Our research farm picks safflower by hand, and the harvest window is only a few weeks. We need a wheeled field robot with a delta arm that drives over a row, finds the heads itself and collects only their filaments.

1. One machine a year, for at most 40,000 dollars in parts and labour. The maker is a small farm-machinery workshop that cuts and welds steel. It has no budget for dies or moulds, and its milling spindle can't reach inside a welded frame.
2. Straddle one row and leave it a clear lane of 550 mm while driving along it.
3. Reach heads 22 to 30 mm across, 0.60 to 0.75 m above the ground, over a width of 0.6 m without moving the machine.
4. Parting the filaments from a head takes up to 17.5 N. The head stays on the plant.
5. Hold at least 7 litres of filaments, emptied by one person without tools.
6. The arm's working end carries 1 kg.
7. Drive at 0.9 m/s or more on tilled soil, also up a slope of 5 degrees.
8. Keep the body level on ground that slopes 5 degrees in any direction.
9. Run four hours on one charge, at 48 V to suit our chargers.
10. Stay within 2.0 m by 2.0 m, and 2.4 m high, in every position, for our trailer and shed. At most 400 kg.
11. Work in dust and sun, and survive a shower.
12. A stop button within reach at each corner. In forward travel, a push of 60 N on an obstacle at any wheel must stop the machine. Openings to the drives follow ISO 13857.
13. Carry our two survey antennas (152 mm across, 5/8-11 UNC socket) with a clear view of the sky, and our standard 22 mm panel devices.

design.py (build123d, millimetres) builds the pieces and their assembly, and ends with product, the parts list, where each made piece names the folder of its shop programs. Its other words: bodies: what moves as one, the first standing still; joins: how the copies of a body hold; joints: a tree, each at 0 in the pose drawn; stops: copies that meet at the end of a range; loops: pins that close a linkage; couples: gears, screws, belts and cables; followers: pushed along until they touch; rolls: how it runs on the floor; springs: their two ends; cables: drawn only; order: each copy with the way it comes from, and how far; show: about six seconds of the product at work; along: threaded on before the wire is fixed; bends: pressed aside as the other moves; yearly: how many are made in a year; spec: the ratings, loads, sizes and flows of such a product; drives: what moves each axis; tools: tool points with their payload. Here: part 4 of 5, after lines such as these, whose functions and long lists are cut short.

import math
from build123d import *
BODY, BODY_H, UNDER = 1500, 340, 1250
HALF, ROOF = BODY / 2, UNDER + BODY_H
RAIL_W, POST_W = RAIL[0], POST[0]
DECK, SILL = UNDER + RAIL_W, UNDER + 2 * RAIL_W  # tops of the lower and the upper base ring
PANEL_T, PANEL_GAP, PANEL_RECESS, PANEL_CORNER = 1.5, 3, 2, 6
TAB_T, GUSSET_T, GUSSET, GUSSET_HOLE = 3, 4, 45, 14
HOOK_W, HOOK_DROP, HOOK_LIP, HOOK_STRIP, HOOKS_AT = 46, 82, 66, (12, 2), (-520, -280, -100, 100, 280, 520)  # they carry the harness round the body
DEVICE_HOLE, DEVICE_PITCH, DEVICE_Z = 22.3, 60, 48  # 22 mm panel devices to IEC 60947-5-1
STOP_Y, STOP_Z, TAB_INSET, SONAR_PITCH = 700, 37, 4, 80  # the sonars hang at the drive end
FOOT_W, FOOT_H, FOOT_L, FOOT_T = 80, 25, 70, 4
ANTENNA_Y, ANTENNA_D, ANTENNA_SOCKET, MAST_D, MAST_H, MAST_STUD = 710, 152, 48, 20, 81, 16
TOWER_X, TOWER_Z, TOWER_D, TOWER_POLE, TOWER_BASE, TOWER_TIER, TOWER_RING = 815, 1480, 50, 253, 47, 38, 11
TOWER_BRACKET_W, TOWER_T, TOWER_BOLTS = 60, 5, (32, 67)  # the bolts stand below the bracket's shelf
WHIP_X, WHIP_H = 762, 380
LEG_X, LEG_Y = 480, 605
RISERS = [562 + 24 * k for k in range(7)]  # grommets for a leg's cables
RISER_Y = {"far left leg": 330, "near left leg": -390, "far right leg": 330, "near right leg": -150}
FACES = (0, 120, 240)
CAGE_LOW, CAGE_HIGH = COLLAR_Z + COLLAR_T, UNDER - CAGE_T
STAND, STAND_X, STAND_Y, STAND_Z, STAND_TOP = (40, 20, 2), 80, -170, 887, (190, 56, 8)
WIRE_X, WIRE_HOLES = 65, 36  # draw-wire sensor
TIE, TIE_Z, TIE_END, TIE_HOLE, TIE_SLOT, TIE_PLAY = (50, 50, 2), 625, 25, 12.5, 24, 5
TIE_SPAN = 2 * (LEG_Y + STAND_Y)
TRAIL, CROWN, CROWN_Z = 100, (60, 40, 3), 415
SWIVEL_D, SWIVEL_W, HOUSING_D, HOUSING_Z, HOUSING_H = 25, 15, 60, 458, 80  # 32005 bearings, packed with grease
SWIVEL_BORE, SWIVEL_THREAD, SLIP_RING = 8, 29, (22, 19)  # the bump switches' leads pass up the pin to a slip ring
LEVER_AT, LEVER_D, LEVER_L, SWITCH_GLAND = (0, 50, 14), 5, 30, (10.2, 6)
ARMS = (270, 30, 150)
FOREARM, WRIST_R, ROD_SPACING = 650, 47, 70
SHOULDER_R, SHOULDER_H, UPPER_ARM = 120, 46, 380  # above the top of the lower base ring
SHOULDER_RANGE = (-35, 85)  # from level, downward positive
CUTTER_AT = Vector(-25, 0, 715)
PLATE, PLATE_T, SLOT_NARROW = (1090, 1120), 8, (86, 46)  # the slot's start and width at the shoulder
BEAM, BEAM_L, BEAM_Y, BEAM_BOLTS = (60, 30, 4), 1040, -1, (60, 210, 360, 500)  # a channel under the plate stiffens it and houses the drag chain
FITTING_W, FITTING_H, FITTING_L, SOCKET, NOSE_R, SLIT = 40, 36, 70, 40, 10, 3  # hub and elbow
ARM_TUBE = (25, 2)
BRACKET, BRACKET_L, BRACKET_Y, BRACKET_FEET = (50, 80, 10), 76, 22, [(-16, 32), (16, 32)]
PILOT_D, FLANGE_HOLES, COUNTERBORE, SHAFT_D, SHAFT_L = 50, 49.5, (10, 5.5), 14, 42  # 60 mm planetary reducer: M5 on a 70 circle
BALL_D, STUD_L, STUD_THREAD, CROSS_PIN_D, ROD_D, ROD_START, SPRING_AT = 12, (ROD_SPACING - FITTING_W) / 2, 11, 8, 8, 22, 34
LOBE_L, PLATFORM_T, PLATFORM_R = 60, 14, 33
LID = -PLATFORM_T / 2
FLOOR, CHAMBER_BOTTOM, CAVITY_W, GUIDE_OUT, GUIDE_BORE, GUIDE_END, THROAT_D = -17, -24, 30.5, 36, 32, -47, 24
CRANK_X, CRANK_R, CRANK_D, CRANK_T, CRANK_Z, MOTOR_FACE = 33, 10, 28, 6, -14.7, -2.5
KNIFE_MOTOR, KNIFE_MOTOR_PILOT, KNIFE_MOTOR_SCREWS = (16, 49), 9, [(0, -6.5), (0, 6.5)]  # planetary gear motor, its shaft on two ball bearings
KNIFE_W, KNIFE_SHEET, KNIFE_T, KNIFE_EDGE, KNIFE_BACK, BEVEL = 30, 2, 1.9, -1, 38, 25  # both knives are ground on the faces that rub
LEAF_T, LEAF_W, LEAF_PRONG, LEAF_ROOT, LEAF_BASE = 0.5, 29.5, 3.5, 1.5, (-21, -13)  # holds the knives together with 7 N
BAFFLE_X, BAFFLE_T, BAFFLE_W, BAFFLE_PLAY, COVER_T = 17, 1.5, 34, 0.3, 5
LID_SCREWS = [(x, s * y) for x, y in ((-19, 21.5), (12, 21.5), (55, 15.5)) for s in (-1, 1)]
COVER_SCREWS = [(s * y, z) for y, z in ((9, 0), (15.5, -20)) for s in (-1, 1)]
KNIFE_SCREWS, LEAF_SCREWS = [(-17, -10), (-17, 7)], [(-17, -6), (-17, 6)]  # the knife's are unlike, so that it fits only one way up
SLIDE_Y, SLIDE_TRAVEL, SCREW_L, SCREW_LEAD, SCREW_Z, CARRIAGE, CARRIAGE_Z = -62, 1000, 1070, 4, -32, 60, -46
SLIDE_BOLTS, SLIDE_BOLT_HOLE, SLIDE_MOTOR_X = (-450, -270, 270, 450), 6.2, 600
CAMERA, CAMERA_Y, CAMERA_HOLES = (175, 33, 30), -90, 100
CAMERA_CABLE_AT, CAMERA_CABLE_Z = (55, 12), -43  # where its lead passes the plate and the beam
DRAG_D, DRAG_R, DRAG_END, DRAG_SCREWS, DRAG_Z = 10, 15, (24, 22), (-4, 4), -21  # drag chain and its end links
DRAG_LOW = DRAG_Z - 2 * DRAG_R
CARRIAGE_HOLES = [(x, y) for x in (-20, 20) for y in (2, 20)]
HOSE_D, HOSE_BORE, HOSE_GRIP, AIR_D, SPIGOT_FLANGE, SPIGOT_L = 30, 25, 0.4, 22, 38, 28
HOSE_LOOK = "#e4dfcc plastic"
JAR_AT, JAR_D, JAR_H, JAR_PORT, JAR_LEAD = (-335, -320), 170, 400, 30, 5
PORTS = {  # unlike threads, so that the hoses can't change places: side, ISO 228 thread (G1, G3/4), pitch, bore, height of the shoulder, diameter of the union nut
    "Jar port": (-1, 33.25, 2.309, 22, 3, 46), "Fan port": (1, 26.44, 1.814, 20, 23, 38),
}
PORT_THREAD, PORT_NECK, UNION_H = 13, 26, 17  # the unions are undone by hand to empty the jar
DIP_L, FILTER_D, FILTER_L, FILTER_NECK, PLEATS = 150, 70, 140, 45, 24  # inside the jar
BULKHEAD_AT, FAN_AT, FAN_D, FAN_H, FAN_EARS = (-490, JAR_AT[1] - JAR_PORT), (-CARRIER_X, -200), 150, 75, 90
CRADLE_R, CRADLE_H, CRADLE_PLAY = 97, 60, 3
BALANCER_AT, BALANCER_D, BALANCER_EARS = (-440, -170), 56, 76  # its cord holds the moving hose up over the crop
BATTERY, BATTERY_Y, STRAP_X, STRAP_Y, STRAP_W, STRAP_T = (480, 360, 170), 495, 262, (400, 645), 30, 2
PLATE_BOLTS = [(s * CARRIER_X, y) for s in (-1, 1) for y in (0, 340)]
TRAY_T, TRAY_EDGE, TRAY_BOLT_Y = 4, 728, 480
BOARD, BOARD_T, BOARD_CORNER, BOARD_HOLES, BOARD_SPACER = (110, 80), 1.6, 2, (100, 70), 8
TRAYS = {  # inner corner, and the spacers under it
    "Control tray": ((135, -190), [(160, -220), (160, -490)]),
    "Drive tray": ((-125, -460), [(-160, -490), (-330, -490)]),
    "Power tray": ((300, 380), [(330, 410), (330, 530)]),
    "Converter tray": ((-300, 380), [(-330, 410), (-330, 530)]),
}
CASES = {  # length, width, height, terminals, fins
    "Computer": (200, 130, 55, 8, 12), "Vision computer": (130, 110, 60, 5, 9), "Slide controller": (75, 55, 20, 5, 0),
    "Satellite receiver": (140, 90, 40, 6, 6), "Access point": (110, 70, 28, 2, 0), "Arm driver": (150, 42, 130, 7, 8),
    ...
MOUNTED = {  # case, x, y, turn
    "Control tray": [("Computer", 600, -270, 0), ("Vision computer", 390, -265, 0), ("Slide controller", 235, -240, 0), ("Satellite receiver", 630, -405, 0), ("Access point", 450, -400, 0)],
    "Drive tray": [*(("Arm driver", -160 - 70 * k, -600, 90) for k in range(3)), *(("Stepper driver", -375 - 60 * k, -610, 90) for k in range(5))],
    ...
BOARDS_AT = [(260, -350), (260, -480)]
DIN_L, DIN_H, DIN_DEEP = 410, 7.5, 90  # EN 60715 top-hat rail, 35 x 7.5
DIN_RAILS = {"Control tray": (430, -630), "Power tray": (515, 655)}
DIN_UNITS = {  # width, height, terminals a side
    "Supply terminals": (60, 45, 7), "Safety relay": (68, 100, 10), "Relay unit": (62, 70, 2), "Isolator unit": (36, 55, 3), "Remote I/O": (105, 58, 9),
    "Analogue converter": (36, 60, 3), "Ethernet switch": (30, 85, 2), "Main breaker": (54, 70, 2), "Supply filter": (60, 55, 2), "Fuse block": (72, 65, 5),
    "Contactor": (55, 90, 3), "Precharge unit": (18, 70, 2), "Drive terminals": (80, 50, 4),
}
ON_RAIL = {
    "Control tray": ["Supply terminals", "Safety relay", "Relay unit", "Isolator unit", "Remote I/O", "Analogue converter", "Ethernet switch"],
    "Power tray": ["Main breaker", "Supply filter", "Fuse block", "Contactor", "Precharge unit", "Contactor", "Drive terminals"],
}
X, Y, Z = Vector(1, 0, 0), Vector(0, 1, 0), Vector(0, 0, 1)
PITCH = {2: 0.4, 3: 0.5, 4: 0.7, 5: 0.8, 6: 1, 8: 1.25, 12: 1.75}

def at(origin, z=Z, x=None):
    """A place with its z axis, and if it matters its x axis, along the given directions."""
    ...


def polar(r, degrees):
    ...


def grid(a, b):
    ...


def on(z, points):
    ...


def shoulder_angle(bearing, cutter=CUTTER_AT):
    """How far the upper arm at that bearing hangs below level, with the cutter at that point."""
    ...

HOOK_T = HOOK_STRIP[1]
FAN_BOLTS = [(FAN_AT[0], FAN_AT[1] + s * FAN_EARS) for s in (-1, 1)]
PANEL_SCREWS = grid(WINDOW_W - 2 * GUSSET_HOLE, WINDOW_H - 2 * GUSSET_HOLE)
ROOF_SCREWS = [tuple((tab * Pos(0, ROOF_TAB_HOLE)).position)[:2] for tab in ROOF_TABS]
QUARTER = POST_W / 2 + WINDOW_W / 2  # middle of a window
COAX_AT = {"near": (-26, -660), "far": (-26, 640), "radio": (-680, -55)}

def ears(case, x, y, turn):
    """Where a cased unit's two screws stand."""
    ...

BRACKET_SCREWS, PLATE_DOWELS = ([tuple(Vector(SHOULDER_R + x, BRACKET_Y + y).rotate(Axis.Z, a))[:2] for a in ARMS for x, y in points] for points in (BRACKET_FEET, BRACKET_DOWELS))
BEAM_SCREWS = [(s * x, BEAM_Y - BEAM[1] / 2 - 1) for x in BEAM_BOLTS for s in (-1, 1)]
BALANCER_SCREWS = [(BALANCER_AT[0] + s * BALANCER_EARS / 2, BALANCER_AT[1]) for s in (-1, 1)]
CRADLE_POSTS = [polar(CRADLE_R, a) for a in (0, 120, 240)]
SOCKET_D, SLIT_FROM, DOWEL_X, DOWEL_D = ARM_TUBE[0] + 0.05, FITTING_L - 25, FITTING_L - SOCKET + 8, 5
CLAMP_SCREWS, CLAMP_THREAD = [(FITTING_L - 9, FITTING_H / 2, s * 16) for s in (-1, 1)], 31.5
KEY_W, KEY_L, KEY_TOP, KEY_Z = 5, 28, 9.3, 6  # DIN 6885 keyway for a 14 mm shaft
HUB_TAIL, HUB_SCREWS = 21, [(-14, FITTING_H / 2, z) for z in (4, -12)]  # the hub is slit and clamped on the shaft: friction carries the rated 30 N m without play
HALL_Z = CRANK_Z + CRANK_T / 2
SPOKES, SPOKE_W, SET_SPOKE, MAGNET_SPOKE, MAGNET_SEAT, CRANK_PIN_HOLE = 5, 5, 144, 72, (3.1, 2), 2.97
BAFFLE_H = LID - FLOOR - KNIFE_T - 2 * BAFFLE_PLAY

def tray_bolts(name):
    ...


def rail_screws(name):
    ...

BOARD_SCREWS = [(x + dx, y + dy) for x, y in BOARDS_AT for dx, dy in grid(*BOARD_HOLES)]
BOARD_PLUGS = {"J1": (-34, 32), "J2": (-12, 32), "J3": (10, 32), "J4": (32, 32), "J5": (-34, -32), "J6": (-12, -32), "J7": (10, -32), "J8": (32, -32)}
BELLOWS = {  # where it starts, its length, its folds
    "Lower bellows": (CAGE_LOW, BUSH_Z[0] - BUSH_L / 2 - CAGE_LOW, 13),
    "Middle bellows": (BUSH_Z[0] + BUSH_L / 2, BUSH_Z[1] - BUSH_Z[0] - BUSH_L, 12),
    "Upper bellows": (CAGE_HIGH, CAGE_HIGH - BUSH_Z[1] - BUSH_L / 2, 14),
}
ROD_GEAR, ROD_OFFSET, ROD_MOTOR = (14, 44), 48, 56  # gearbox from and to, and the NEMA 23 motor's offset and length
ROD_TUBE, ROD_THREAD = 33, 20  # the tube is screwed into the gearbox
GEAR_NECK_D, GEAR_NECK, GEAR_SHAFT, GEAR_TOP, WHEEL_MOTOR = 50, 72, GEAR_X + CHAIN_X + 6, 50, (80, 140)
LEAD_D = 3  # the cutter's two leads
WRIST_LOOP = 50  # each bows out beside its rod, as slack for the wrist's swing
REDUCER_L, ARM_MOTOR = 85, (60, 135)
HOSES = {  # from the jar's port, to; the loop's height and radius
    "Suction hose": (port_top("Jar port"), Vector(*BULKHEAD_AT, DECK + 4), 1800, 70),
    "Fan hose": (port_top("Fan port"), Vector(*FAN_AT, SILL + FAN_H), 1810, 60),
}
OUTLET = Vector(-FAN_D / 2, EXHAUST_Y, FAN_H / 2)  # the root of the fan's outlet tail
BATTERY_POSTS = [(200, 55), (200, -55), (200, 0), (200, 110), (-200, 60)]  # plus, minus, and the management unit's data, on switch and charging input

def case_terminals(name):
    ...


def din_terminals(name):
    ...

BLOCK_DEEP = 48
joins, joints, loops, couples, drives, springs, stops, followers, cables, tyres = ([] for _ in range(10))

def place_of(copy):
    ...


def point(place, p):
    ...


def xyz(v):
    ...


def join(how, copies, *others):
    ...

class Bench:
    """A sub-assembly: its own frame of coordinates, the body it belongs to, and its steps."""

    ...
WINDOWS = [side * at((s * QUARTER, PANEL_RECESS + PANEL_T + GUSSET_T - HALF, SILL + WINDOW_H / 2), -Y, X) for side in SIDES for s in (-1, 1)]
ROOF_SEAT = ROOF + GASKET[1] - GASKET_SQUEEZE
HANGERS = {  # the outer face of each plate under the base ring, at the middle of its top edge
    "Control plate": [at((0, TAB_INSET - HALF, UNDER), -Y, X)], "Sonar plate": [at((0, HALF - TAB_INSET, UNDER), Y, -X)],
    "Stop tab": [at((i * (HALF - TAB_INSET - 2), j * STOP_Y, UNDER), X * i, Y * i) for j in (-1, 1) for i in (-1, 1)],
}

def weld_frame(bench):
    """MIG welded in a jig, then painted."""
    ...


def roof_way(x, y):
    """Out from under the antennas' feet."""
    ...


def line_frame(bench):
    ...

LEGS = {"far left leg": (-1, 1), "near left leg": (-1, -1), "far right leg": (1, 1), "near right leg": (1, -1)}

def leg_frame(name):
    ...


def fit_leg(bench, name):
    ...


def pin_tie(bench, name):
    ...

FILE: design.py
def fit_side(bench, side):
    """The drive leg, its tie, and then the caster leg."""
    name, far, near = side + " tie", f"far {side} leg", f"near {side} leg"
    x, y = LEGS[far][0] * LEG_X, TIE_SPAN / 2
    fit_leg(bench, far)
    bench.put("Tie", at((x, y, TIE_Z), X, -Y), Y * -400, body=name)
    pin_tie(bench, far)
    fit_leg(bench, near)
    pin_tie(bench, near)
    bench.joint(name, "hinge", far, (x, y, TIE_Z), X, range=[-10, 10])
    loops.append({"between": [name, near], "type": "slot", "at": [x, -y, TIE_Z], "axis": [1, 0, 0], "along": [0, 1, 0]})


def shoulder(k):
    """x points outward, and y along the shoulder's axis toward its drive."""
    return Rot(0, 0, ARMS[k]) * Pos(SHOULDER_R, 0, DECK + SHOULDER_H)


def upper_arm(k):
    return shoulder(k) * Rot(0, shoulder_angle(ARMS[k]), 0)


def fit_arm_drive(plate, k):
    body, face = f"arm {k + 1}", at((0, BRACKET_Y + BRACKET[2], 0), -Y, X)
    drive = plate.aside(shoulder(k))
    arm = Bench(upper_arm(k), body, drive.steps)
    drive.put("Drive bracket", Pos(0, BRACKET_Y, -SHOULDER_H))
    shaft = arm.moved(face * Rot(0, 0, -90))
    reducer, _, output = drive.step([drive.add("Arm reducer", face), drive.add("Arm motor", face * Pos(0, 0, -REDUCER_L)), shaft.add("Arm drive shaft")], Y * 80)
    drive.screws("Screw M5x12", [(x, BRACKET_Y + COUNTERBORE[1], z) for x, z in grid(FLANGE_HOLES, FLANGE_HOLES)], -Y)
    shaft.put("Key 5x28", at((0, 4, BRACKET_Y + BRACKET[2] - KEY_Z), Y, Z), Y * 20)
    hub = arm.moved(Rot(90, 0, 0))
    join("clamp", hub.put("Arm hub", Location(), Z * 60), output)
    hub.screws("Screw M5x35", HUB_SCREWS, Y, 50)
    plate.take(drive, body + " drive", Z * 100)
    plate.moved(shoulder(k)).screws("Screw M6x16", [(x, BRACKET_Y + y, -SHOULDER_H - PLATE_T) for x, y in BRACKET_FEET], -Z)
    limits = [round(a - shoulder_angle(ARMS[k])) for a in SHOULDER_RANGE]
    others = {f"shoulder {n + 1}": round(42 - shoulder_angle(ARMS[n])) for n in range(3) if n != k}  # both ends are in reach with the other arms half down
    drive.joint(f"shoulder {k + 1}", "hinge", "frame", (0, 0, 0), Y, body, range=limits, after=others)
    drives.append({"joint": f"shoulder {k + 1}", "by": [reducer, output], "rated": 30, "peak": 80, "speed": 720, "brake": True})


def clamp_tube(arm, fitting, tube_copy):
    socket = Bench(place_of(fitting), arm.body, arm.steps)
    join("press", socket.put("Spring pin", Pos(DOWEL_X, 0, FITTING_W / 2), Z * 50), fitting)
    socket.screws("Screw M4x30", CLAMP_SCREWS, Y, 40)
    join("clamp", tube_copy, fitting)

def fit_upper_arm(bench, k):
    arm = Bench(upper_arm(k), f"arm {k + 1}")
    tube_copy = arm.put("Arm tube", at((0, 0, 0), X, Z))
    elbow = arm.put("Elbow", at((UPPER_ARM, 0, 0), Y, -X), X * 80)
    clamp_tube(arm, elbow, tube_copy)
    join("glue", arm.put("Cross pin", at((UPPER_ARM, 0, 0), Y), Y * 60), elbow)
    fitted = Bench(arm.frame, arm.body, bench.steps)
    fitted.take(arm, arm.body + " tube", X * 45, Z * -300)
    clamp_tube(fitted, f"Arm hub-{k + 1}", tube_copy)


CUTTER = Pos(CUTTER_AT) * Rot(0, 0, ARMS[2])


def build_cutter():
    cutter = Bench(CUTTER, "cutter")
    platform = cutter.put("Platform")
    join("press", cutter.screws("Insert M3", [(LOBE_L, y, z) for y, z in COVER_SCREWS if z > LID], X, 20), platform)
    for a in FACES:
        join("glue", cutter.moved(Rot(0, 0, a)).put("Cross pin", at((WRIST_R, 0, 0), Y), Y * 60), platform)
    join("glue", cutter.put("Cutter spigot", Pos(0, 0, -LID), Z * 40), platform)
    crank = cutter.moved(Pos(CRANK_X, 0, CRANK_Z) * Rot(0, 0, 90), "crank")
    shaft = crank.add("Knife motor shaft", at((0, 0, MOTOR_FACE - CRANK_Z), -Z, X.rotate(Axis.Z, SET_SPOKE)))
    motor, _ = cutter.step([cutter.add("Knife motor", at((CRANK_X, 0, MOTOR_FACE), -Z)), shaft], Z * 50)
    cutter.screws("Screw M2x6", [(CRANK_X + x, y, LID + 2) for x, y in KNIFE_MOTOR_SCREWS], -Z, 30)
    disc = crank.put("Crank", Location(), Z * -30)
    join("press", crank.put("Crank pin", Pos(CRANK_R, 0, -KNIFE_T - 0.1), Z * -20), disc)
    crank.screws("Set screw M3x12", [(*polar(13, SET_SPOKE), CRANK_T / 2)], X.rotate(Axis.Z, SET_SPOKE), 30)
    out = X.rotate(Axis.Z, MAGNET_SPOKE)
    join("glue", crank.put("Magnet", at(out * (CRANK_D / 2 - 2) + Z * CRANK_T / 2, out), out * 20), disc)
    cutter.put("Knife spring", Location(), Z * -30)
    cutter.screws("Tapping screw 2.2x6.5", on(LID - LEAF_T, LEAF_SCREWS), -Z, 30)
    box = cutter.aside()
    chamber = box.put("Chamber")
    join("press", box.screws("Insert M3", on(LID, LID_SCREWS), Z, 20) + box.screws("Insert M3", [(LOBE_L, y, z) for y, z in COVER_SCREWS if z < LID], X, 20), chamber)
    box.put("Fixed knife", Pos(0, 0, FLOOR - KNIFE_T), Z * 30)
    box.screws("Tapping screw 2.2x6.5", on(FLOOR, KNIFE_SCREWS), Z, 30)
    box.put("Moving knife", Pos(0, 0, FLOOR), Z * 30, body="knife")
    box.put("Baffle", at((BAFFLE_X, 0, FLOOR + KNIFE_T + BAFFLE_PLAY + BAFFLE_H / 2), X, Y), Z * 30)
    cutter.take(box, "chamber", Z * -40)
    cutter.screws("Pan screw M3x20", on(-LID, LID_SCREWS), Z, 40)
    cutter.put("End cover", at((LOBE_L, 0, 0), X, Y), X * 30)
    cutter.screws("Pan screw M3x10", [(LOBE_L + COVER_T, y, z) for y, z in COVER_SCREWS], X, 30)
    cutter.put("Hall sensor", at((CRANK_X + CRANK_D / 2 + 3, 0, HALL_Z), X), X * 40)
    cutter.put("Thin nut M8", at((LOBE_L + COVER_T, 0, HALL_Z), X), X * 50)
    hose_end(cutter, at((0, 0, -LID), Z), "Cutter spigot-1")
    cutter.joint("knife crank", "hinge", "cutter", (CRANK_X, 0, HALL_Z), Z, "crank")
    cutter.joint("knife", "slide", "cutter", (CRANK_X, 0, FLOOR + 1), X, range=[-CRANK_R, CRANK_R])
    loops.append({"between": ["knife", "crank"], "type": "slot", "at": xyz(cutter.point((CRANK_X, CRANK_R, FLOOR + 1))), "axis": [0, 0, 1], "along": xyz(cutter.way(Y))})
    drives.append({"joint": "knife crank", "by": [motor, shaft], "rated": 0.3, "peak": 0.4, "speed": 360})  # cut and friction take 0.25; the board's current limit sets the peak
    return cutter


def hose_end(bench, root, tail):
    end = bench.moved(root)
    cuff = end.put("Hose cuff", Location(), Z * 50)
    join("clamp", end.put("Hose clip", Pos(0, 0, 8), Z * 50), cuff)
    join("press", cuff, tail)


def rod_ends(k, s):
    tangent = Y.rotate(Axis.Z, ARMS[k])
    return point(upper_arm(k), (UPPER_ARM, s * ROD_SPACING / 2, 0)), CUTTER_AT + X.rotate(Axis.Z, ARMS[k]) * WRIST_R + tangent * s * ROD_SPACING / 2, tangent


def fit_forearms(bench):
    for k in range(3):
        for s, letter in ((-1, "a"), (1, "b")):
            name = f"rod {k + 1}{letter}"
            top, bottom, tangent = rod_ends(k, s)
            down, inward = (bottom - top).normalized(), tangent * -s
            rod = Bench(body=name)
            tube_copy = rod.put("Forearm rod", at(top + down * ROD_START, down))
            for ball, along, owner in ((top, down, f"arm {k + 1}"), (bottom, -down, "cutter")):
                socket, _ = rod.step([rod.add("Ball socket", at(ball, along, inward.cross(along))), rod.add("Ball stud", at(ball, inward), owner)], along * -50)
                join("glue", socket, tube_copy)
            bench.take(rod, name, inward * -40)
            swing = {"tilt": [-35, 35], "lean": [-35, 35], "turn": [-70, 90]}
            bench.joint(name + " elbow", "ball", f"arm {k + 1}", top, tangent, name, range=swing)
            if name == "rod 1a":
                bench.take(build_cutter(), "cutter", inward * 40)
                bench.joint("wrist", "ball", name, bottom, tangent, "cutter", range={**swing, "turn": [-70, 70]})
            else:
                loops.append({"between": [name, "cutter"], "type": "ball", "at": xyz(bottom), "axis": xyz(tangent)})
        top, bottom, tangent = rod_ends(k, -1)
        down = (bottom - top).normalized()
        for p in (top + down * SPRING_AT, bottom - down * SPRING_AT):
            copy = bench.put("Cross spring", at(p, tangent, tangent.cross(down).cross(tangent)), body=f"rod {k + 1}a", in_place="opened")
            springs.append({"copy": copy, "from": [f"rod {k + 1}a", xyz(p)], "to": [f"rod {k + 1}b", xyz(p + tangent * ROD_SPACING)]})


def lead_side(s):
    """The side of a rod of the left forearm on which its lead lies."""
    top, bottom, tangent = rod_ends(2, s)
    side = (top - bottom).cross(tangent).normalized()
    return side if (side.Z < 0) == (s > 0) else -side


def tie_leads(bench):
    for s, letter in ((-1, "a"), (1, "b")):
        top, bottom, _ = rod_ends(2, s)
        ties = [bench.add("Rod tie", at(bottom + (top - bottom) * k / 4, top - bottom, lead_side(s)), f"rod 3{letter}") for k in (1, 2, 3)]
        join("tie", bench.step(ties, in_place="tied"), f"Forearm rod-{5 + (s > 0)}")
    join("tie", bench.step([bench.add("Arm tie", upper_arm(2) * at((UPPER_ARM * k / 3, 0, 0), X, Z), "arm 3") for k in (1, 2)], in_place="tied"), "Arm tube-3")


SLIDE = Pos(0, SLIDE_Y, DECK - PLATE_T)


def fit_camera_slide(plate):
    slide, axis = plate.moved(SLIDE), at((0, 0, SCREW_Z), X)
    base, motor, screw, carriage, *_ = slide.step([
        slide.add("Slide base"), slide.add("Slide motor", at((SLIDE_MOTOR_X, 0, SCREW_Z), -X, -Y)), slide.add("Slide screw", axis, "camera screw"), slide.add("Slide carriage", body="camera"),
        *[slide.add("Slide switch", at((s * SLIDE_TRAVEL / 2, -CARRIAGE / 2, 0), Z, -X)) for s in (-1, 1)]], Z * -100)
    slide.screws("Screw M5x16", [(x, 0, PLATE_T) for x in SLIDE_BOLTS])
    for_chain = [(x, DRAG_END[1], 0) for x in DRAG_SCREWS]
    link = slide.moved(Pos(0, CARRIAGE / 2, DRAG_Z), "camera")
    link.put("Drag chain end", Location(), Y * 40)
    link.screws("Screw M3x30", for_chain, Y)
    beam = plate.aside(Pos(0, BEAM_Y, DECK - PLATE_T))
    channel = beam.put("Plate beam")
    join("snap", beam.put("Beam grommet", at((CAMERA_CABLE_AT[0], -BEAM[2], CAMERA_CABLE_Z), Y), Y * 40), channel)
    link = beam.moved(Pos(0, -BEAM[2], DRAG_LOW) * Rot(180, 0, 0))
    link.put("Drag chain end", Location(), Y * 40)
    link.screws("Screw M3x30", for_chain, Y)
    plate.take(beam, "plate beam", Y * 60)
    plate.screws("Screw M5x20", on(DECK, BEAM_SCREWS))
    for s in (-1, 1):
        plate.put_all("Lock nut M5", [at((x, y, DECK - PLATE_T - BEAM[2]), -Z) for x, y in BEAM_SCREWS if x * s > 0], Z * -10, X * s * BEAM_L / 2)
    slide.joint("camera slide", "slide", "frame", (0, 0, SCREW_Z), X, "camera", range=[-SLIDE_TRAVEL / 2, SLIDE_TRAVEL / 2])
    slide.joint("camera screw", "hinge", "frame", (0, 0, SCREW_Z), X)
    couples.append({"follows": "camera screw", "drive": "camera slide", "ratio": -360 / SCREW_LEAD, "between": [screw, carriage], "unit": True})
    drives.append({"joint": "camera slide", "by": [motor, screw], "rated": 600, "peak": 850, "speed": 40})


def fit_camera(plate):
    carriage = plate.moved(SLIDE, "camera")
    camera = carriage.aside()
    camera.put("Camera bracket", Pos(0, 0, CARRIAGE_Z - TAB_T))
    camera.put("Camera", Pos(0, CAMERA_Y - SLIDE_Y, CARRIAGE_Z - TAB_T), Z * -40)
    camera.screws("Screw M4x8", [(s * CAMERA_HOLES / 2, CAMERA_Y - SLIDE_Y, CARRIAGE_Z) for s in (-1, 1)])
    carriage.take(camera, "camera", Z * -60)
    carriage.screws("Screw M4x8", on(CARRIAGE_Z - TAB_T, CARRIAGE_HOLES), -Z)


def fit_cases(bench, tray, z):
    for name, x, y, turn in MOUNTED[tray]:
        bench.put(name, Pos(x, y, z) * Rot(0, 0, turn), Z * 60)
    bench.screws("Screw M4x6", on(z + 2, [p for unit in MOUNTED[tray] for p in ears(*unit)]))


def fit_delta_plate(bench):
    plate = Bench()
    sheet = plate.put("Delta plate", Pos(0, 0, DECK - PLATE_T))
    join("press", plate.put_all("Dowel 5x16", [Pos(x, y, DECK - PLATE_T) for x, y in PLATE_DOWELS], Z * 30), sheet)
    fit_cases(plate, "Delta plate", DECK)
    fit_camera_slide(plate)
    for k in range(3):
        fit_arm_drive(plate, k)
    fit_camera(plate)
    plate.put("Balancer", Pos(*BALANCER_AT, DECK - PLATE_T), Z * -60)
    plate.screws("Screw M4x10", on(DECK - PLATE_T - 3, BALANCER_SCREWS), -Z)
    bulkhead = plate.put("Bulkhead spigot", Pos(*BULKHEAD_AT, DECK), Z * 60)
    join("glue", bulkhead, sheet)
    hose_end(plate, at((*BULKHEAD_AT, DECK - PLATE_T), -Z), bulkhead)
    cradle = plate.moved(Pos(*JAR_AT, DECK))
    cradle.put_all("Cradle post", [Pos(x, y) for x, y in CRADLE_POSTS], Z * 60)
    cradle.put("Jar cradle", Pos(0, 0, CRADLE_H), Z * 60)
    cradle.screws("Screw M6x70", on(CRADLE_H + TRAY_T, CRADLE_POSTS), Z, 90)
    bench.take(plate, "delta plate", Z * -200)
    bench.screws("Screw M6x40", on(SILL, PLATE_BOLTS))


def fit_battery(bench):
    """It is charged where it stands. For repair, two people lift it by its handles straight off its tray, clear of the harness, and out through the roof."""
    bench.put("Battery", Pos(0, BATTERY_Y, DECK + STRAP_T), Z * 100, Y * (QUARTER - BATTERY_Y), X * QUARTER, Z * 330)
    for y in STRAP_Y[::-1]:
        bench.put("Battery strap", Pos(0, y, DECK + STRAP_T), Z * 20, Y * (295 - y), Z * 80, X * QUARTER, Z * 330)
    top = DECK + 2 * STRAP_T
    bench.screws("Screw M6x12", [(s * STRAP_X, STRAP_Y[0], top) for s in (-1, 1)])
    bench.screws("Screw M6x45", [(s * STRAP_X, STRAP_Y[1], top) for s in (-1, 1)])
    bench.screws("Lock nut M6", [(s * STRAP_X, STRAP_Y[1], UNDER) for s in (-1, 1)], -Z)


def fit_tray(bench, name):
    top = SILL + TRAY_T
    tray = Bench()
    tray.put(name, Pos(0, 0, SILL))
    if name in DIN_RAILS:
        x, y = DIN_RAILS[name]
        rail = tray.put("Module rail", Pos(x, y, top), Z * 30)
        tray.screws("Screw M4x5", on(top + 1, rail_screws(name)))
        start = x - DIN_L / 2 + 4
        for unit in ON_RAIL[name]:
            wide = DIN_UNITS[unit][0]
            join("clamp", tray.put(unit, Pos(start + wide / 2, y, top), X * (x + DIN_L / 2 - start + 10)), rail)
            start += wide + 1
    fit_cases(tray, name, top)
    if name == "Control tray":
        tray.put_all("Board spacer", [Pos(x, y, top) for x, y in BOARD_SCREWS], Z * 30)
        tray.put_all("Controller board", [Pos(x, y, top + BOARD_SPACER) for x, y in BOARDS_AT], Z * 30)
        tray.screws("Screw M3x14", on(top + BOARD_SPACER + BOARD_T, BOARD_SCREWS))
    (x, y), spacers = TRAYS[name]
    bench.put_all("Tray spacer", [Pos(*p, DECK) for p in spacers], Z * 60)
    bench.take(tray, name.lower(), Z * 65, Vector(-math.copysign(55, x), -math.copysign(55, y)), Z * 300)
    bench.screws("Screw M6x45", on(top, tray_bolts(name)))


def fit_device(bench, face, heads, back):
    panel = bench.moved(face)
    panel.step([panel.add(name) for name in heads], Z * 70)
    return panel.put(back, Location(), Z * -(60 if back == "Ring nut" else 25))


def fit_controls(bench):
    row = [(["Button bezel", "Green cap"], "Button contacts"), (["Power lamp"], "Ring nut"), (["Selector bezel", "Selector knob"], "Selector contacts"),
           (["Button bezel", "Yellow cap"], "Button contacts"), (["Stop head"], "Stop contacts")]
    for k, (heads, back) in enumerate(row):
        fit_device(bench, HANGERS["Control plate"][0] * Pos((k - 2) * DEVICE_PITCH, -DEVICE_Z), heads, back)
    for tab in HANGERS["Stop tab"]:
        fit_device(bench, tab * Pos(0, -STOP_Z), ["Stop head"], "Stop contacts")
    for s in (-1, 1):
        fit_device(bench, HANGERS["Sonar plate"][0] * Pos(s * SONAR_PITCH / 2, -STOP_Z), ["Sonar"], "Ring nut")
    fit_device(bench, HANGERS["Sonar plate"][0] * Pos(0, -STOP_Z), ["Charging socket"], "Ring nut")


def close_body(bench):
    for window in WINDOWS:
        side = bench.moved(window)
        side.put("Side panel", Pos(0, 0, GUSSET_T), Z * 60)
        side.screws("Button screw M4x6", on(GUSSET_T + PANEL_T, PANEL_SCREWS))
    tower = bench.moved(Pos(HALF, 0, TOWER_Z))
    tower.put("Tower bracket", Location(), X * 60)
    tower.screws("Screw M5x35", [(TOWER_T, 0, -z) for z in TOWER_BOLTS], X)
    tower.screws("Lock nut M5", [(-POST_W, 0, -z) for z in TOWER_BOLTS], -X, 30)
    tower = tower.moved(Pos(TOWER_X - HALF))
    stack, z = [tower.add("Tower pole"), tower.add("Tower base", Pos(0, 0, TOWER_POLE))], TOWER_POLE + TOWER_BASE
    for colour in ("Green", "Amber", "Red"):
        stack += [tower.add(colour + " tier", Pos(0, 0, z)), tower.add("Tower ring", Pos(0, 0, z + TOWER_TIER))]
        z += TOWER_TIER + TOWER_RING
    tower.step(stack, Z * 60)
    tower.put("Ring nut", Pos(0, 0, TAB_T - TOWER_T), Z * -40)
    for (x, y), name in zip(grid(2 * QUARTER, 2 * QUARTER), ("Jar roof panel", "Antenna roof panel", "Roof panel", "Roof panel")):
        bench.put(name, Pos(x, y, ROOF_SEAT), *roof_way(x, y))
        bench.screws("Sealing screw M4x8", [(x + dx, y + dy, ROOF_SEAT + PANEL_T) for dx, dy in ROOF_SCREWS])
    for lead, (x, y) in COAX_AT.items():
        join("snap", bench.put("Grommet", Pos(x, y, ROOF_SEAT), Z * 40), "Antenna roof panel-1" if lead == "far" else "Jar roof panel-1")
    for name, (x, y) in (("Jar seal", JAR_AT), ("Hose seal", BULKHEAD_AT), ("Hose seal", FAN_AT)):
        join("snap", bench.put(name, Pos(x, y, ROOF_SEAT), Z * 40), "Jar roof panel-1")
    for s in (-1, 1):
        seat = Pos(0, s * ANTENNA_Y, ROOF + FOOT_H + MAST_H)
        seat *= Rot(0, 0, 45 + 45 * s)
        bench.step([*(bench.add("Antenna " + part, seat) for part in ("base", "rim", "dome")), *(bench.add("Antenna " + part, seat * Pos(-ANTENNA_SOCKET, 0)) for part in ("plug", "cap"))], Z * 60)
    join("magnet", bench.put("Radio whip", Pos(-WHIP_X, 0, ROOF + FOOT_H), Z * 60), "Antenna foot-3")


def fit_fan(bench):
    fan = bench.aside(Pos(*FAN_AT, SILL))
    case = fan.put("Fan")
    clip = fan.put("Exhaust clip", at(OUTLET - X * 8, -X, Y), X * -50)
    exhaust = fan.put("Exhaust hose", at(OUTLET, -X, -Z), X * -50)
    join("press", exhaust, case)
    join("clamp", exhaust, clip)
    bench.take(fan, "fan", Z * 400)
    bench.screws("Screw M6x45", on(SILL + TRAY_T, FAN_BOLTS))


def fit_jar(bench, tail_clips):
    jar = bench.moved(Pos(*JAR_AT, DECK))
    ports = [jar.add(name, Pos(0, side * JAR_PORT, JAR_H)) for name, (side, *_) in PORTS.items()]
    lid, vessel, *_, cartridge = jar.step([jar.add("Jar lid"), jar.add("Jar"), *ports, jar.add("Jar filter", Pos(0, JAR_PORT, JAR_H - FILTER_NECK))], Z * 350)
    join("press", cartridge, ports[1])
    join("rests", lid, "Delta plate-1")
    join("press", vessel, "Jar seal-1")
    for k, (name, union, tail) in enumerate(zip(HOSES, ("Suction union", "Fan union"), ("Bulkhead spigot-1", "Fan-1"))):
        start, end, *_ = HOSES[name]
        port = bench.put(union, Pos(start - Z * UNION_H), Z * 40)
        clip = bench.put("Hose clip", at(start + Z * 8, Z, Y), Z * 40)
        loop = bench.put(name, at(start, Z, Vector(end.X - start.X, end.Y - start.Y)), Z * 380)
        join("press", loop, port, tail, f"Hose seal-{k + 1}")
        join("clamp", loop, clip, tail_clips[k])


def coupler_at(i, k):
    """Where a wheel motor's two leads part, so that the leg comes off. The couplers hang in their cables."""
    return Vector(i * RISERS[2 * k], RISER_Y["far right leg"], 965 - 25 * k)


robot = Bench()
weld_frame(robot)
line_frame(robot)
fit_delta_plate(robot)
fit_side(robot, "left")
fit_side(robot, "right")
for arm_number in range(3):
    fit_upper_arm(robot, arm_number)
fit_forearms(robot)
tie_leads(robot)
robot.put("Battery tray", at((0, BATTERY_Y, DECK), Z, Y), Z * 110, X * QUARTER + Y * (QUARTER - BATTERY_Y), Z * 330)
fit_fan(robot)
for tray_name in TRAYS:
    fit_tray(robot, tray_name)
fit_controls(robot)
fit_battery(robot)
for side_sign in (-1, 1):
    robot.step([robot.add(name, at(coupler_at(side_sign, k), Z, X * side_sign)) for k, name in enumerate(("Power coupler", "Encoder coupler"))], Y * -200, X * side_sign * 300)
tail_clips = [robot.put("Hose clip", at(end + Z * 8, Z, Y), Z * 330) for _, end, *_ in HOSES.values()]
close_body(robot)
fit_jar(robot, tail_clips)


# The harness

def cable(d, finish, route, radius=0):
    """route: points, and between them the name of the body that the next points lie on. Corners are rounded."""
    owner, marks = "frame", []
    for item in route:
        if isinstance(item, str):
            owner = item
        else:
            marks.append((owner, Vector(item)))
    ways = [(b - a).normalized() for (_, a), (_, b) in zip(marks, marks[1:])]
    runs = [(b - a).length for (_, a), (_, b) in zip(marks, marks[1:])]
    turns = [0] + [math.tan(math.radians(a.get_angle(b)) / 2) for a, b in zip(ways, ways[1:])] + [0]
    through = [[marks[0][0], xyz(marks[0][1]), xyz(ways[0])]]
    for k in range(1, len(marks) - 1):
        if turns[k] > 0.01:
            room = min(runs[k - 1] / (turns[k - 1] + turns[k]), runs[k] / (turns[k] + turns[k + 1]))
            back = min(radius or 6 * d, 0.95 * room) * turns[k]
            owner, p = marks[k]
            through += [[owner, xyz(p - ways[k - 1] * back), xyz(ways[k - 1])], [owner, xyz(p + ways[k] * back), xyz(ways[k])]]
    cables.append({"d": d, "finish": finish, "through": through + [[marks[-1][0], xyz(marks[-1][1]), xyz(ways[-1])]]})


# Between the trays the harness lies in the hooks, round the body and across its middle, clear of the arms, the jar and the battery
LANE, MID_LANE = HALF - POST_W - HOOK_T - HOOK_W / 2, -POST_W / 2 - HOOK_T - HOOK_W / 2
LANES = [((-1, j), (1, j)) for j in (-1, 0, 1)] + [((i, j), (i, j + 1)) for i in (-1, 1) for j in (-1, 0)]  # from junction to junction
BERTHS = [(8.5 * k, ROOF - POST_W - HOOK_DROP + 7 + 8 * layer) for layer in range(8) for k in (0, 1, -1, 2, -2)]  # in a hook: off its middle, and height
used, taken = {}, set()


def junction(node, berth=BERTHS[0]):
    (i, j), (off, z) = node, berth
    return Vector(i * (LANE + off), (j * LANE or MID_LANE) + (j or 1) * off, z)


def entry(p, lane, berth=BERTHS[0]):
    """Where a lead from p joins that lane: abreast of p, but between the hooks."""
    a, b = (junction(node, berth) for node in lane)
    way = (b - a).normalized()
    along = min(max(p.dot(way), a.dot(way) + 80), b.dot(way) - 80)
    hook = min(HOOKS_AT, key=lambda h: abs(along - h))
    return a + way * (hook + math.copysign(max(abs(along - hook), 40), along - hook) - a.dot(way))


def lane_ways(nodes, goal):
    """Every way on from the last of these junctions to one of the goal's."""
    if nodes[-1] in goal:
        yield nodes
    for lane in LANES:
        if nodes[-1] in lane and nodes[-1] not in goal:
            for node in set(lane) - set(nodes):
                yield from lane_ways([*nodes, node], goal)


def hooks_between(p, q):
    return [(round(p.X), y) for y in HOOKS_AT if (p.Y - y) * (q.Y - y) < 0] + [(x, round(p.Y)) for x in HOOKS_AT if (p.X - x) * (q.X - x) < 0]


def through_hooks(a, b, d):
    first, last = (min(LANES, key=lambda lane: (entry(p, lane) - p).length) for p in (a, b))

    def route(nodes, berth=BERTHS[0]):
        return [entry(a, first, berth), *(junction(node, berth) for node in nodes), entry(b, last, berth)]

    ways = [[]] if first == last else [nodes for node in first for nodes in lane_ways([node], last)]
    nodes = min(ways, key=lambda nodes: sum((q - p).length for p, q in zip(route(nodes), route(nodes)[1:])))
    hooks = {hook for p, q in zip(route(nodes), route(nodes)[1:]) for hook in hooks_between(p, q)}
    berth = next(berth for berth in BERTHS if not any((hook, berth) in taken for hook in hooks))
    taken.update((hook, berth) for hook in hooks)
    spots = route(nodes, berth)
    ends = []
    for p, q in ((a, spots[0]), (b, spots[-1])):
        close = math.hypot(q.X - p.X, q.Y - p.Y) < 8 * d and q.Z - p.Z > 10 * d  # then it slants up into the lane
        ends.append(Vector(p.X, p.Y, q.Z - 7 * d * close))
    return [ends[0], *spots, ends[1]]


def arch(a, b, d):
    """A short lead stands over the tallest unit of the tray."""
    z = max(a.Z, b.Z, SILL + 105) + 4 * d + len(cables) % 4 * 4
    a, b = Vector(a.X, a.Y, z), Vector(b.X, b.Y, z)
    if (b - a).length > 7 * d:
        return [a, b]
    along = (b - a).normalized()
    side = Z.cross(along) * 9 * d  # too close for a plain arch: it loops toward the middle of the body
    side *= -1 if side.dot(a) > 0 else 1
    return [a, a + side - along * 4 * d, b + side + along * 4 * d, b]


def terminal(copy):
    """The next free terminal of a unit on a tray."""
    copy += "" if copy[-1].isdigit() else "-1"
    name = copy.rpartition("-")[0]
    spots = case_terminals(name) if name in CASES else din_terminals(name)
    used[copy] = used.get(copy, -1) + 1
    return [point(place_of(copy), spots[used[copy]])]


def plug(board, name):
    return [point(place_of(f"Controller board-{board}"), (*BOARD_PLUGS[name], BOARD_T))]


def socket(copy, *points):
    return [point(place_of(copy), p) for p in points]


def wire(d, colour, start, end, radius=0):
    """start, end: a unit's name, or the way from a far end to where it rises toward the hooks."""
    start, end = (terminal(e) if isinstance(e, str) else e for e in (start, end))
    a, b = Vector(start[-1]), Vector(end[-1])
    between = arch(a, b, d) if math.hypot(b.X - a.X, b.Y - a.Y) < 350 else through_hooks(a, b, d)
    owner, back = "frame", []
    for item in end:
        if isinstance(item, str):
            owner = item
        else:
            back = [owner, item] + back
    cable(d, colour + " rubber", [*start, "frame", *between, *back], radius or 5 * d)


def riser(name, k):
    """Where a leg's cables pass up into the body."""
    return Vector(LEGS[name][0] * RISERS[k], RISER_Y[name], UNDER - 30)

def wire_leg(n, name):
    i, j = LEGS[name]
    leg, outboard, fork = Bench(leg_frame(name)), i * j, name if j > 0 else name + " caster"
    top = point(place_of(f"Push rod drive-{n + 1}"), (-ROD_OFFSET, 0, ROD_GEAR[1] + ROD_MOTOR + 6))
    inward = Y * -j
    rise = riser(name, 1)
    wire(6, "black", [name, top, top + Z * 50, top + Z * 50 + inward * 70, top + inward * 70 - Z * 130, "frame", Vector(rise.X, rise.Y, top.Z - 130), rise], f"Stepper driver-{n + 1}")
    out = leg.point((WIRE_X, STAND_Y - 19, CAGE_HIGH - 27))
    rise = riser(name, 5)
    wire(4, "grey", [out, out + inward * 30, Vector(rise.X, rise.Y, out.Z - 20), rise + Z * 20], "Analogue converter")
    cable(1, "bright steel", [leg.point((WIRE_X, STAND_Y, CAGE_HIGH - 64)), name, leg.point((WIRE_X, STAND_Y, STAND_Z + 16))])
    for k, s in enumerate((-1, 1)):
        rise, u = riser(name, 3 + k), s * j
        start = socket(f"Bump switch-{2 * n + k + 1}", *[(s * SWITCH_GLAND[0], y, SWITCH_GLAND[1]) for y in (54, 68)])
        clip = socket(f"Cable clip-{2 * n + k + 1}", (0, -44, 6), (0, -22, 4.5), (0, 20, 4.5))
        clip[0].X = start[0].X
        high = 810 + 10 * k
        stand = [leg.point((u * 100, -135, 600)), leg.point((u * 100, -135, high)), leg.point((u * 100, -235, high)), "frame", Vector(rise.X, rise.Y, high - (230 if u == outboard else 100)), rise]
        if j > 0:
            wire(3, "black", [name, *start, *clip, leg.point((u * 125, 28, 470)), leg.point((u * 75, -60, 570)), *stand], "Safety relay", 25)
        else:  # up the swivel pin to the slip ring, and on from there in one lead
            ring = HOUSING_Z + HOUSING_H + SWIVEL_THREAD
            loop = [(u * 118, -52, 462), (u * 100, -25, 425), (u * 45, -45, 398), (u * 1.7, -70, 398), (u * 1.7, -TRAIL, 398), (u * 1.7, -TRAIL, ring - 8)]
            cable(3, "black rubber", [fork, *start, *clip, *map(leg.point, loop)], 15)
            if u == outboard:
                top = ring + 1 + SLIP_RING[1]
                wire(4, "black", [name, *map(leg.point, [(0, -TRAIL, top), (0, -TRAIL, top + 25), (u * 70, -TRAIL, top + 25), (u * 100, -135, 660)]), *stand[1:]], "Safety relay", 20)
    stop, rise = socket(f"Stop contacts-{(i + 1) // 2 + j + 3}", (0, 0, -BLOCK_DEEP)), riser(name, 6)
    wire(4, "black", [*stop, stop[0] - X * i * 25, Vector(rise.X, rise.Y, stop[0].Z), rise + Z * 20], "Safety relay")
    if j > 0:
        side, length = WHEEL_MOTOR
        for k, (d, z) in enumerate(((10, 0.6), (7, 0.87))):
            start, plug_at = socket(f"Wheel motor-{n // 2 + 1}", (0, side / 2 + 14, -z * length))[0], coupler_at(i, k)
            out = start - Y * (170 - 25 * k)  # slack for the leg's lift
            cable(d, "black rubber", [name, start, out, Vector(i * (490 + 25 * k), out.Y, 750), "frame", plug_at - Z * 110, plug_at - Z * 20], 45)
            wire(d, "black", [plug_at + Z * 20, plug_at + Z * 110], f"Wheel driver-{1 if i > 0 else 2}", 45)


def wire_cutter():
    """Both leads are tied along the left forearm and its upper arm, with a loop at each joint."""
    arm, length, on_tube = Bench(upper_arm(2)), KNIFE_MOTOR[1], (ARM_TUBE[0] + LEAD_D) / 2 + 0.1
    for s, letter, start, name in ((-1, "a", socket("Knife motor-1", (0, 0, -length), (0, 0, -length - 25)), "J5"), (1, "b", socket("Hall sensor-1", (0, 0, 40), (0, 0, 60)), "J7")):
        top, bottom, tangent = rod_ends(2, s)
        up, off, y = (top - bottom).normalized(), lead_side(s) * ((ROD_D + LEAD_D) / 2 + 0.1), s * (LEAD_D / 2 + 0.1)
        bow = tangent * s * WRIST_LOOP
        route = ["cutter", *start, start[-1] + up * 20 + bow, f"rod 3{letter}", bottom + up * 110 + off * 2 + bow,
                 bottom + up * 130 + off, top - up * 130 + off, top - up * 50 + off * 2 + tangent * s * 25, "arm 3",
                 arm.point((UPPER_ARM + 10, s * 55, 25)), arm.point((UPPER_ARM - 50, s * 28, 40)), arm.point((UPPER_ARM - 100, y, on_tube)), arm.point((105, y, on_tube)), arm.point((70, y, 30)),
                 arm.point((10, y, 34)), "frame", point(shoulder(2), (-25, s * 4, 60))]
        wire(LEAD_D, "black", route, plug(1, name))


def hang_lines():
    """The two lines that follow the camera and the cutter."""
    under, end = DECK - PLATE_T, DRAG_END[0] / 2
    y, high, low = BEAM_Y - BEAM[1] / 2 - 2.5, under + DRAG_Z, under + DRAG_LOW
    turn = -end - SLIDE_TRAVEL / 4 - DRAG_R
    cable(DRAG_D, "black plastic", ["camera", (-end, y, high), "frame", (turn, y, high), (turn, y, low), (-end, y, low)], DRAG_R)  # drag chain 7 x 7, 560 long
    start, beside = socket("Camera-1", (0, CAMERA[1] / 2, -15))[0], SLIDE_Y + CARRIAGE / 2 - 6
    cable(4, "black rubber", ["camera", start, (0, beside - 12, start.Z), (48, beside, start.Z), (48, beside, high - 12), (44, y, high), (end, y, high)], 12)
    x, up = CAMERA_CABLE_AT
    wire(4, "black", [(end, y, low), (x, y, under + CAMERA_CABLE_Z), (x, up, under + CAMERA_CABLE_Z), (x, up, DECK + 20)], "Vision computer", 13)
    # The suction hose, 1450 long: the balancer keeps its first half taut over the crop, and the slack hangs beside the leg
    start, end = CUTTER_AT + Z * (SPIGOT_L - LID), Vector(*BULKHEAD_AT, under - SPIGOT_L)
    bend, sling = Vector(-190, -70, 945), Vector(*BALANCER_AT, 985)
    way = (sling - bend).normalized()
    cable(HOSE_D, HOSE_LOOK, ["cutter", start, start + Z * 120, "frame", bend, sling + way * 135, (-600, -195, 785), (end.X + 50, end.Y, 785), (end.X, end.Y, 1100), end], 130)
    up, side = way.cross(Z).cross(way).normalized() * (HOSE_D / 2 + 1.2), way.cross(Z).normalized() * (HOSE_D / 2 + 1.2)
    cable(1.5, "black rubber", [(*BALANCER_AT, under - BALANCER_D - 6), sling + up * 2.5, sling + side + up * 0.6, sling + side - up, sling - side - up, sling - side + up * 0.6, sling + up * 2.5], HOSE_D / 2)


# Supply rails and what hangs on them
#   48 V   battery (86 Ah; 100 A, and 200 A for 10 s), main breaker 100 A, filter, fuse block; 25 mm2. The knob on the control plate wakes the
#          battery's management unit, which also watches the charging socket. The 25 mm2 leads are single cores: the black return runs through
#          the breaker's second pole and the filter to the minus bars of the fuse block and the drive terminals. The branches have two cores
#   48 V   100 A fuse, then the first poles of both contactors in series, which close when the precharge unit has filled the drivers' capacitors.
#          Drive terminals: 50 A and 6 mm2 to each wheel driver (20 A, 50 A peak, through a 60 A coupler), 15 A and 2.5 mm2 to each arm driver
#          (10 A, 25 A peak): 70 A in all, 175 A peak. Each drives its motor and releases its brake over one cable, and reads its encoder over a second
#   24 V   converter, 15 A: safety relay, contactor coils, remote I/O, analogue converter, switch and access point (2 A in all)
#   24 V   switched by the contactors' second poles, 15 A fuse: four push rod drivers (2.5 A each) while it levels; the slide's driver (2 A) and
#          the fan (5 A, by the relay unit) while it picks
#   12 V   converter, 10 A: computer, vision computer, satellite receiver, levelling board and, through the safety relay, the picking board
#          with the relay unit's coil (30 mA) and the knife motor (0.3 A; its bridge limits it to 0.4 A, and backs it out of a jam)
#   5 V    converter, 10 A: slide controller, inertial unit, and the isolator's output side, which feeds the step inputs (80 mA)
#          Every lead that leaves the supply terminals has a 3 A fuse there
#   Stop   five buttons and eight bump switches, each with two opening contacts, put in series at the safety relay's terminals. It drops both
#          contactors, whose mirror contacts it watches, takes the enable from the five servo drivers and the supply from the picking board, and
#          the brakes close. The green button's first contact resets it; held down, its other two bridge both channels of the bump switches, to back away
#   Inputs draw-wires: analogue converter, RS485 to the levelling board; tilt: I2C to the levelling board; Hall sensor: picking board;
#          the safety relay's state, yellow button, lamp, tower and loudspeaker: remote I/O; slide switches: slide controller; sonars: computer
#   CAN    120 ohm at both ends of each bus and nowhere else: inertial unit and second wheel driver; vision computer and third arm driver;
#          battery and the computer's second port
#   The two boards share one layout, so each has spare sockets. Each feeds its sensor, tilt or Hall, from its own 5 V regulator (20 mA).
def wire_robot():
    plus, minus, data, wake, charge = ([p] for p in socket("Battery-1", *on(BATTERY[2] + 12, BATTERY_POSTS)))
    for d, colour, start, end in [
        (10, "red", plus, "Main breaker"), (10, "black", minus, "Main breaker"), (4, "grey", data, "Computer"), (10, "orange", "Main breaker", "Supply filter"), (10, "black", "Main breaker", "Supply filter"),
        (10, "orange", "Supply filter", "Fuse block"), (10, "black", "Supply filter", "Fuse block"),
        (10, "orange", "Fuse block", "Contactor-1"), (10, "orange", "Contactor-1", "Contactor-2"), (10, "orange", "Contactor-2", "Drive terminals"), (10, "black", "Fuse block", "Drive terminals"),
        *((9, "orange", "Drive terminals", f"Wheel driver-{k}") for k in (2, 1)),
        (4, "orange", "Contactor-1", "Precharge unit"), (4, "orange", "Precharge unit", "Drive terminals"),
        *((4, "yellow", "Safety relay", unit) for unit in ("Contactor-1", "Contactor-2", "Wheel driver-1", "Arm driver-1", "Remote I/O")),
        *((4, "yellow", f"{kind} driver-{k}", f"{kind} driver-{k + 1}") for kind, k in (("Wheel", 1), ("Arm", 1), ("Arm", 2))), *((7, "orange", "Drive terminals", f"Arm driver-{k}") for k in (1, 2, 3)),
        *((6, "red", a, b) for v in (24, 12, 5) for a, b in (("Fuse block", f"Converter {v} V"), (f"Converter {v} V", "Supply terminals"))),
        *((4, "red", "Supply terminals", unit) for unit in ("Safety relay", "Remote I/O", "Analogue converter", "Ethernet switch", "Computer", "Vision computer", "Satellite receiver", "Slide controller", "Inertial unit", "Isolator unit", plug(2, "J1"))),
        (4, "red", "Safety relay", plug(1, "J1")), (6, "red", "Converter 24 V", "Fuse block"), (6, "red", "Fuse block", "Contactor-1"), (6, "red", "Contactor-1", "Contactor-2"), (5, "red", "Contactor-2", "Relay unit"),
        (6, "red", "Contactor-2", "Stepper driver-1"), *((6, "red", f"Stepper driver-{k}", f"Stepper driver-{k + 1}") for k in range(1, 5)),
        *((4, "violet", a, b) for a, b in (("Computer", "Satellite receiver"), ("Satellite receiver", "Remote I/O"), ("Remote I/O", plug(2, "J2")), (plug(2, "J3"), "Inertial unit"), ("Computer", "Wheel driver-1"),
                                           ("Wheel driver-1", "Wheel driver-2"), ("Vision computer", plug(1, "J2")), (plug(1, "J3"), "Arm driver-1"), ("Arm driver-1", "Arm driver-2"), ("Arm driver-2", "Arm driver-3"))),
        *((5, "blue", "Ethernet switch", unit) for unit in ("Computer", "Vision computer", "Access point")),
        (5, "grey", plug(2, "J8"), "Isolator unit"), *((4, "grey", "Isolator unit", f"Stepper driver-{k}") for k in range(1, 5)), (4, "grey", "Slide controller", "Stepper driver-5"),
        (4, "grey", plug(2, "J4"), "Analogue converter"), (4, "grey", plug(2, "J7"), "Tilt sensor"), (4, "grey", plug(1, "J6"), "Relay unit"), (4, "grey", "Remote I/O", "Loudspeaker"),
        (4, "grey", "Vision computer", "Slide controller"), (5, "black", socket("Fan-1", (-45, 0, FAN_H + 6)), "Relay unit"), (6, "black", socket("Slide motor-1", (0, 34.2, -46)), "Stepper driver-5"),
    ]:
        wire(d, colour, start, end)
    side, length = ARM_MOTOR
    for k in (1, 2, 3):
        for d, z in ((7, 0.6), (6, 0.87)):
            wire(d, "black", socket(f"Arm motor-{k}", (0, side / 2 + 14, -z * length)), f"Arm driver-{k}")
    for n, name in enumerate(LEGS):
        wire_leg(n, name)
    wire_cutter()
    hang_lines()
    for k in range(5):
        x, y, z = (k - 2) * DEVICE_PITCH, TAB_INSET + BLOCK_DEEP - HALF, UNDER - DEVICE_Z
        wire(4, "black", [(x, y, z), (x, y + 35, z), (0.6 * x + 3, y + 35, DECK), (0.6 * x + 3, y + 35, SILL + 30)], ("Safety relay", "Remote I/O", wake, "Remote I/O", "Safety relay")[k])
    y, z = HALF - TAB_INSET - BLOCK_DEEP, UNDER - STOP_Z
    wire(7, "orange", [(0, y, z), (0, y - 15, z), (0, y - 66, z - 20), (-STRAP_X - 27, y - 66, z - 20), (-STRAP_X - 27, y - 66, SILL)], charge, 25)
    for k, s in enumerate((-1, 1)):
        x, y, z = s * SONAR_PITCH / 2, HALF - TAB_INSET - BLOCK_DEEP, UNDER - STOP_Z
        wire(4, "black", [(x, y, z), (x, y - 42 + 10 * s, z), (STRAP_X + 27, y - 42 + 10 * s, z), (STRAP_X + 27, y - 42 + 10 * s, SILL)], "Computer")
        lead, (x, y) = socket(f"Antenna plug-{k + 1}", (14, 0, -5), (34, 14, -12)), COAX_AT["far" if k else "near"]
        wire(5, "black", [*lead, *([(-45, y + 35, lead[0].Z - 30)] if k else []), (x, y, ROOF + FOOT_H + 15), (x, y, ROOF - 20)], "Satellite receiver")
        start = socket(f"Slide switch-{k + 1}", (0, 12, -18), (0, 28, -18), (s * -62, 28, -18))
        wire(3, "black", [*start, start[-1] + Z * 70], "Slide controller")
    z = ROOF + FOOT_H + 4
    wire(3, "black", [(15 - WHIP_X, 0, z), (COAX_AT["radio"][0], 0, z + 5), (*COAX_AT["radio"], z + 5), (*COAX_AT["radio"], ROOF - 20)], "Satellite receiver")
    wire(5, "black", [(TOWER_X, 0, TOWER_Z - 16), (TOWER_X, 0, UNDER - 15), (HALF - 55, -115, UNDER - 15), (HALF - 55, -115, SILL)], "Remote I/O")


wire_robot()


# The pieces

SILVER, FRAME, BLACK = "#c9ccce paint", "#dcdedc paint", "#151515 paint"
STEEL, STRONG, SHEET, ALLOY = "mild steel S235", "structural steel S355", "aluminium 5052-H32", "aluminium 6061-T6"
MADE = [
    (STRONG, FRAME, ["Base rail", "Top rail", "Post", "Tower post", "Roof beam", "Roof bar", "Cross member", "Leg doubler", "Knee brace", "Leg bearer", "Battery bearer", "Left carrier", "Right carrier", "Antenna foot", "Tower bracket"]),
    (STEEL, FRAME, ["Leg sleeve", "Carrier sleeve", "Post sleeve", "Cable bar", "Cable hook", "Gusset", "Roof tab", "Stop tab", "Sonar plate", "Antenna mast"]),
    (STEEL, "white paint", ["Control plate"]),
    (SHEET, SILVER, ["Side panel", "Roof panel", "Antenna roof panel", "Jar roof panel"]),
    (STRONG, BLACK, ["Cage top", "Upright", "Drive foot", "Foot rib", "Caster foot", "Motor plate", "Drive fork leg", "Caster fork leg", "Axle boss", "Swivel pin", "Swivel housing"]),
    (STEEL, BLACK, ["Collar", "Column wall", "Column cap", "Stand post", "Stand top", "Lug", "Tie", "Tie spacer", "Fork crown", "Guard", "Guard rim", "Guard arm", "Guard rib", "Guard knuckle", "Battery tray", "Battery strap"]),
    ("hardened shaft steel", "ground steel", ["Guide rod"]),
    ("steel C45", "zinc steel", ["Axle"]),
    (STEEL, "zinc steel", ["Bearing spacer", "Wheel spacer"]),
    ("stainless steel 303", "stainless steel", ["Cross pin"]),
    (ALLOY, "aluminium", ["Delta plate", "Plate beam", "Drive bracket", "Crank", "Cutter spigot", "Bulkhead spigot", "Cradle post", "Tray spacer"]),
    (ALLOY, "black anodised aluminium", ["Arm hub", "Elbow", "Arm tube", "End cover"]),
    (SHEET, "aluminium", ["Camera bracket", "Jar cradle", "Baffle", *TRAYS]),
    ("PA12", "black plastic", ["Platform", "Chamber"]),
    ("stainless steel 420", "ground steel", ["Moving knife", "Fixed knife"]),
    ("stainless spring steel 301", "stainless steel", ["Knife spring"]),
    ("stainless steel 304", "stainless steel", ["Guard spring"]),
    ("FR4", "green plastic", ["Controller board"]),
    (STEEL, BLACK, ["Upper chain case", "Lower chain case", "Chain cover", "Case post", "Case collar"]),
    (STRONG, BLACK, ["Case bracket"]),
]


def threads(d, points, depth, way=Z, male=False, pitch=None):
    return [{"male": male, "d": d, "pitch": pitch or PITCH[d], "from": xyz(p), "to": xyz(Vector(p) + Vector(way) * depth)} for p in points]


def m22(z0, z1, male):
    return threads(22, [(0, 0, z0)], z1 - z0, male=male, pitch=1.5)


PUSH_ROD = "stepper push rod 24 V 3 A, 57 mm frame, 2000 N, 6 mm/s, stroke 150, self-locking, with end switches"
WHEEL = "cast wheel 2.15 x 10 with tubeless tyre 390 x 82, six plies, 190 kg"
WHEEL_DRIVE = "servo motor 48 V 750 W 3000 r/min with encoder and brake, on a right-angle gearbox 30:1"
ARM_DRIVE = "servo motor 48 V 400 W 3000 r/min with absolute encoder and brake, on a planetary reducer 25:1"
SLIDE_UNIT = "ball screw slide 12 x 4, stroke 1000, with NEMA 23 stepper motor 24 V 1.2 N m and two limit switches"
KNIFE_DRIVE = "planetary gear motor 16 mm, 157:1, ball bearings for 80 N, 12 V 0.3 A, 0.3 N m at 60 r/min"
BALL_JOINT = "angle ball joint M5, ball 12, tilt 38 degrees, bonded socket for an 8 mm rod"
JAR_UNIT = "collecting jar 8 litres with a screw lid, G1 inlet with dip tube, G3/4 outlet and a pleated 10 micron filter"
BUMP_SWITCH = "limit switch with a settable rod lever, trips at 5 degrees, 2 NC with positive opening, 24 V, IP65"
RING_UNIT = "capsule slip ring 22 mm, six ways, 2 A"
BUTTON, SELECTOR = "LA38 momentary pushbutton with metal bezel, 3 NO, 24 V", "LA38 two-way knob switch with metal bezel, 1 NO, 24 V"
STOP, TOWER = "LA38 latching mushroom stop switch, 2 NC, 24 V", "signal tower 50 mm, three tiers, LED 24 V 3 W"
ANTENNA, SWIVEL = "survey GNSS antenna 152 mm, 5/8-11 socket", "taper roller bearing 32005, 25 x 47 x 15"
BOUGHT = {  # as sold, material, finish, grams, threads
    "Ball bush": ("linear guide block SC20 with a self-aligning high-load ball bush and wipers, 4 kN, for a 20 mm shaft", "aluminium", "aluminium", 255),
    **{name: ("rod bellows 20 x 36, " + (f"{length:g} long" if name == "Middle bellows" else "free length 190, closes to 30"), "rubber CR", "black rubber", round(0.3 * length)) for name, (_, length, _) in BELLOWS.items()},
    "Bellows clip": ("worm-drive hose clip 16 to 27", "stainless steel", "stainless steel", 12),
    "Hose clip": ("worm-drive hose clip 20 to 32", "stainless steel", "stainless steel", 14),
    "Exhaust clip": ("worm-drive hose clip 32 to 50", "stainless steel", "stainless steel", 18),
    "Push rod drive": (PUSH_ROD, "steel", "black paint", 1120, threads(ROD_TUBE, [(0, 0, ROD_GEAR[1])], ROD_THREAD, -Z, pitch=1.5)),
    "Push rod tube": (PUSH_ROD, "aluminium", "aluminium", 300, threads(ROD_TUBE, [(0, 0, ROD_GEAR[1])], ROD_THREAD, -Z, True, 1.5)), "Push rod ram": (PUSH_ROD, "stainless steel", "chrome", 360),
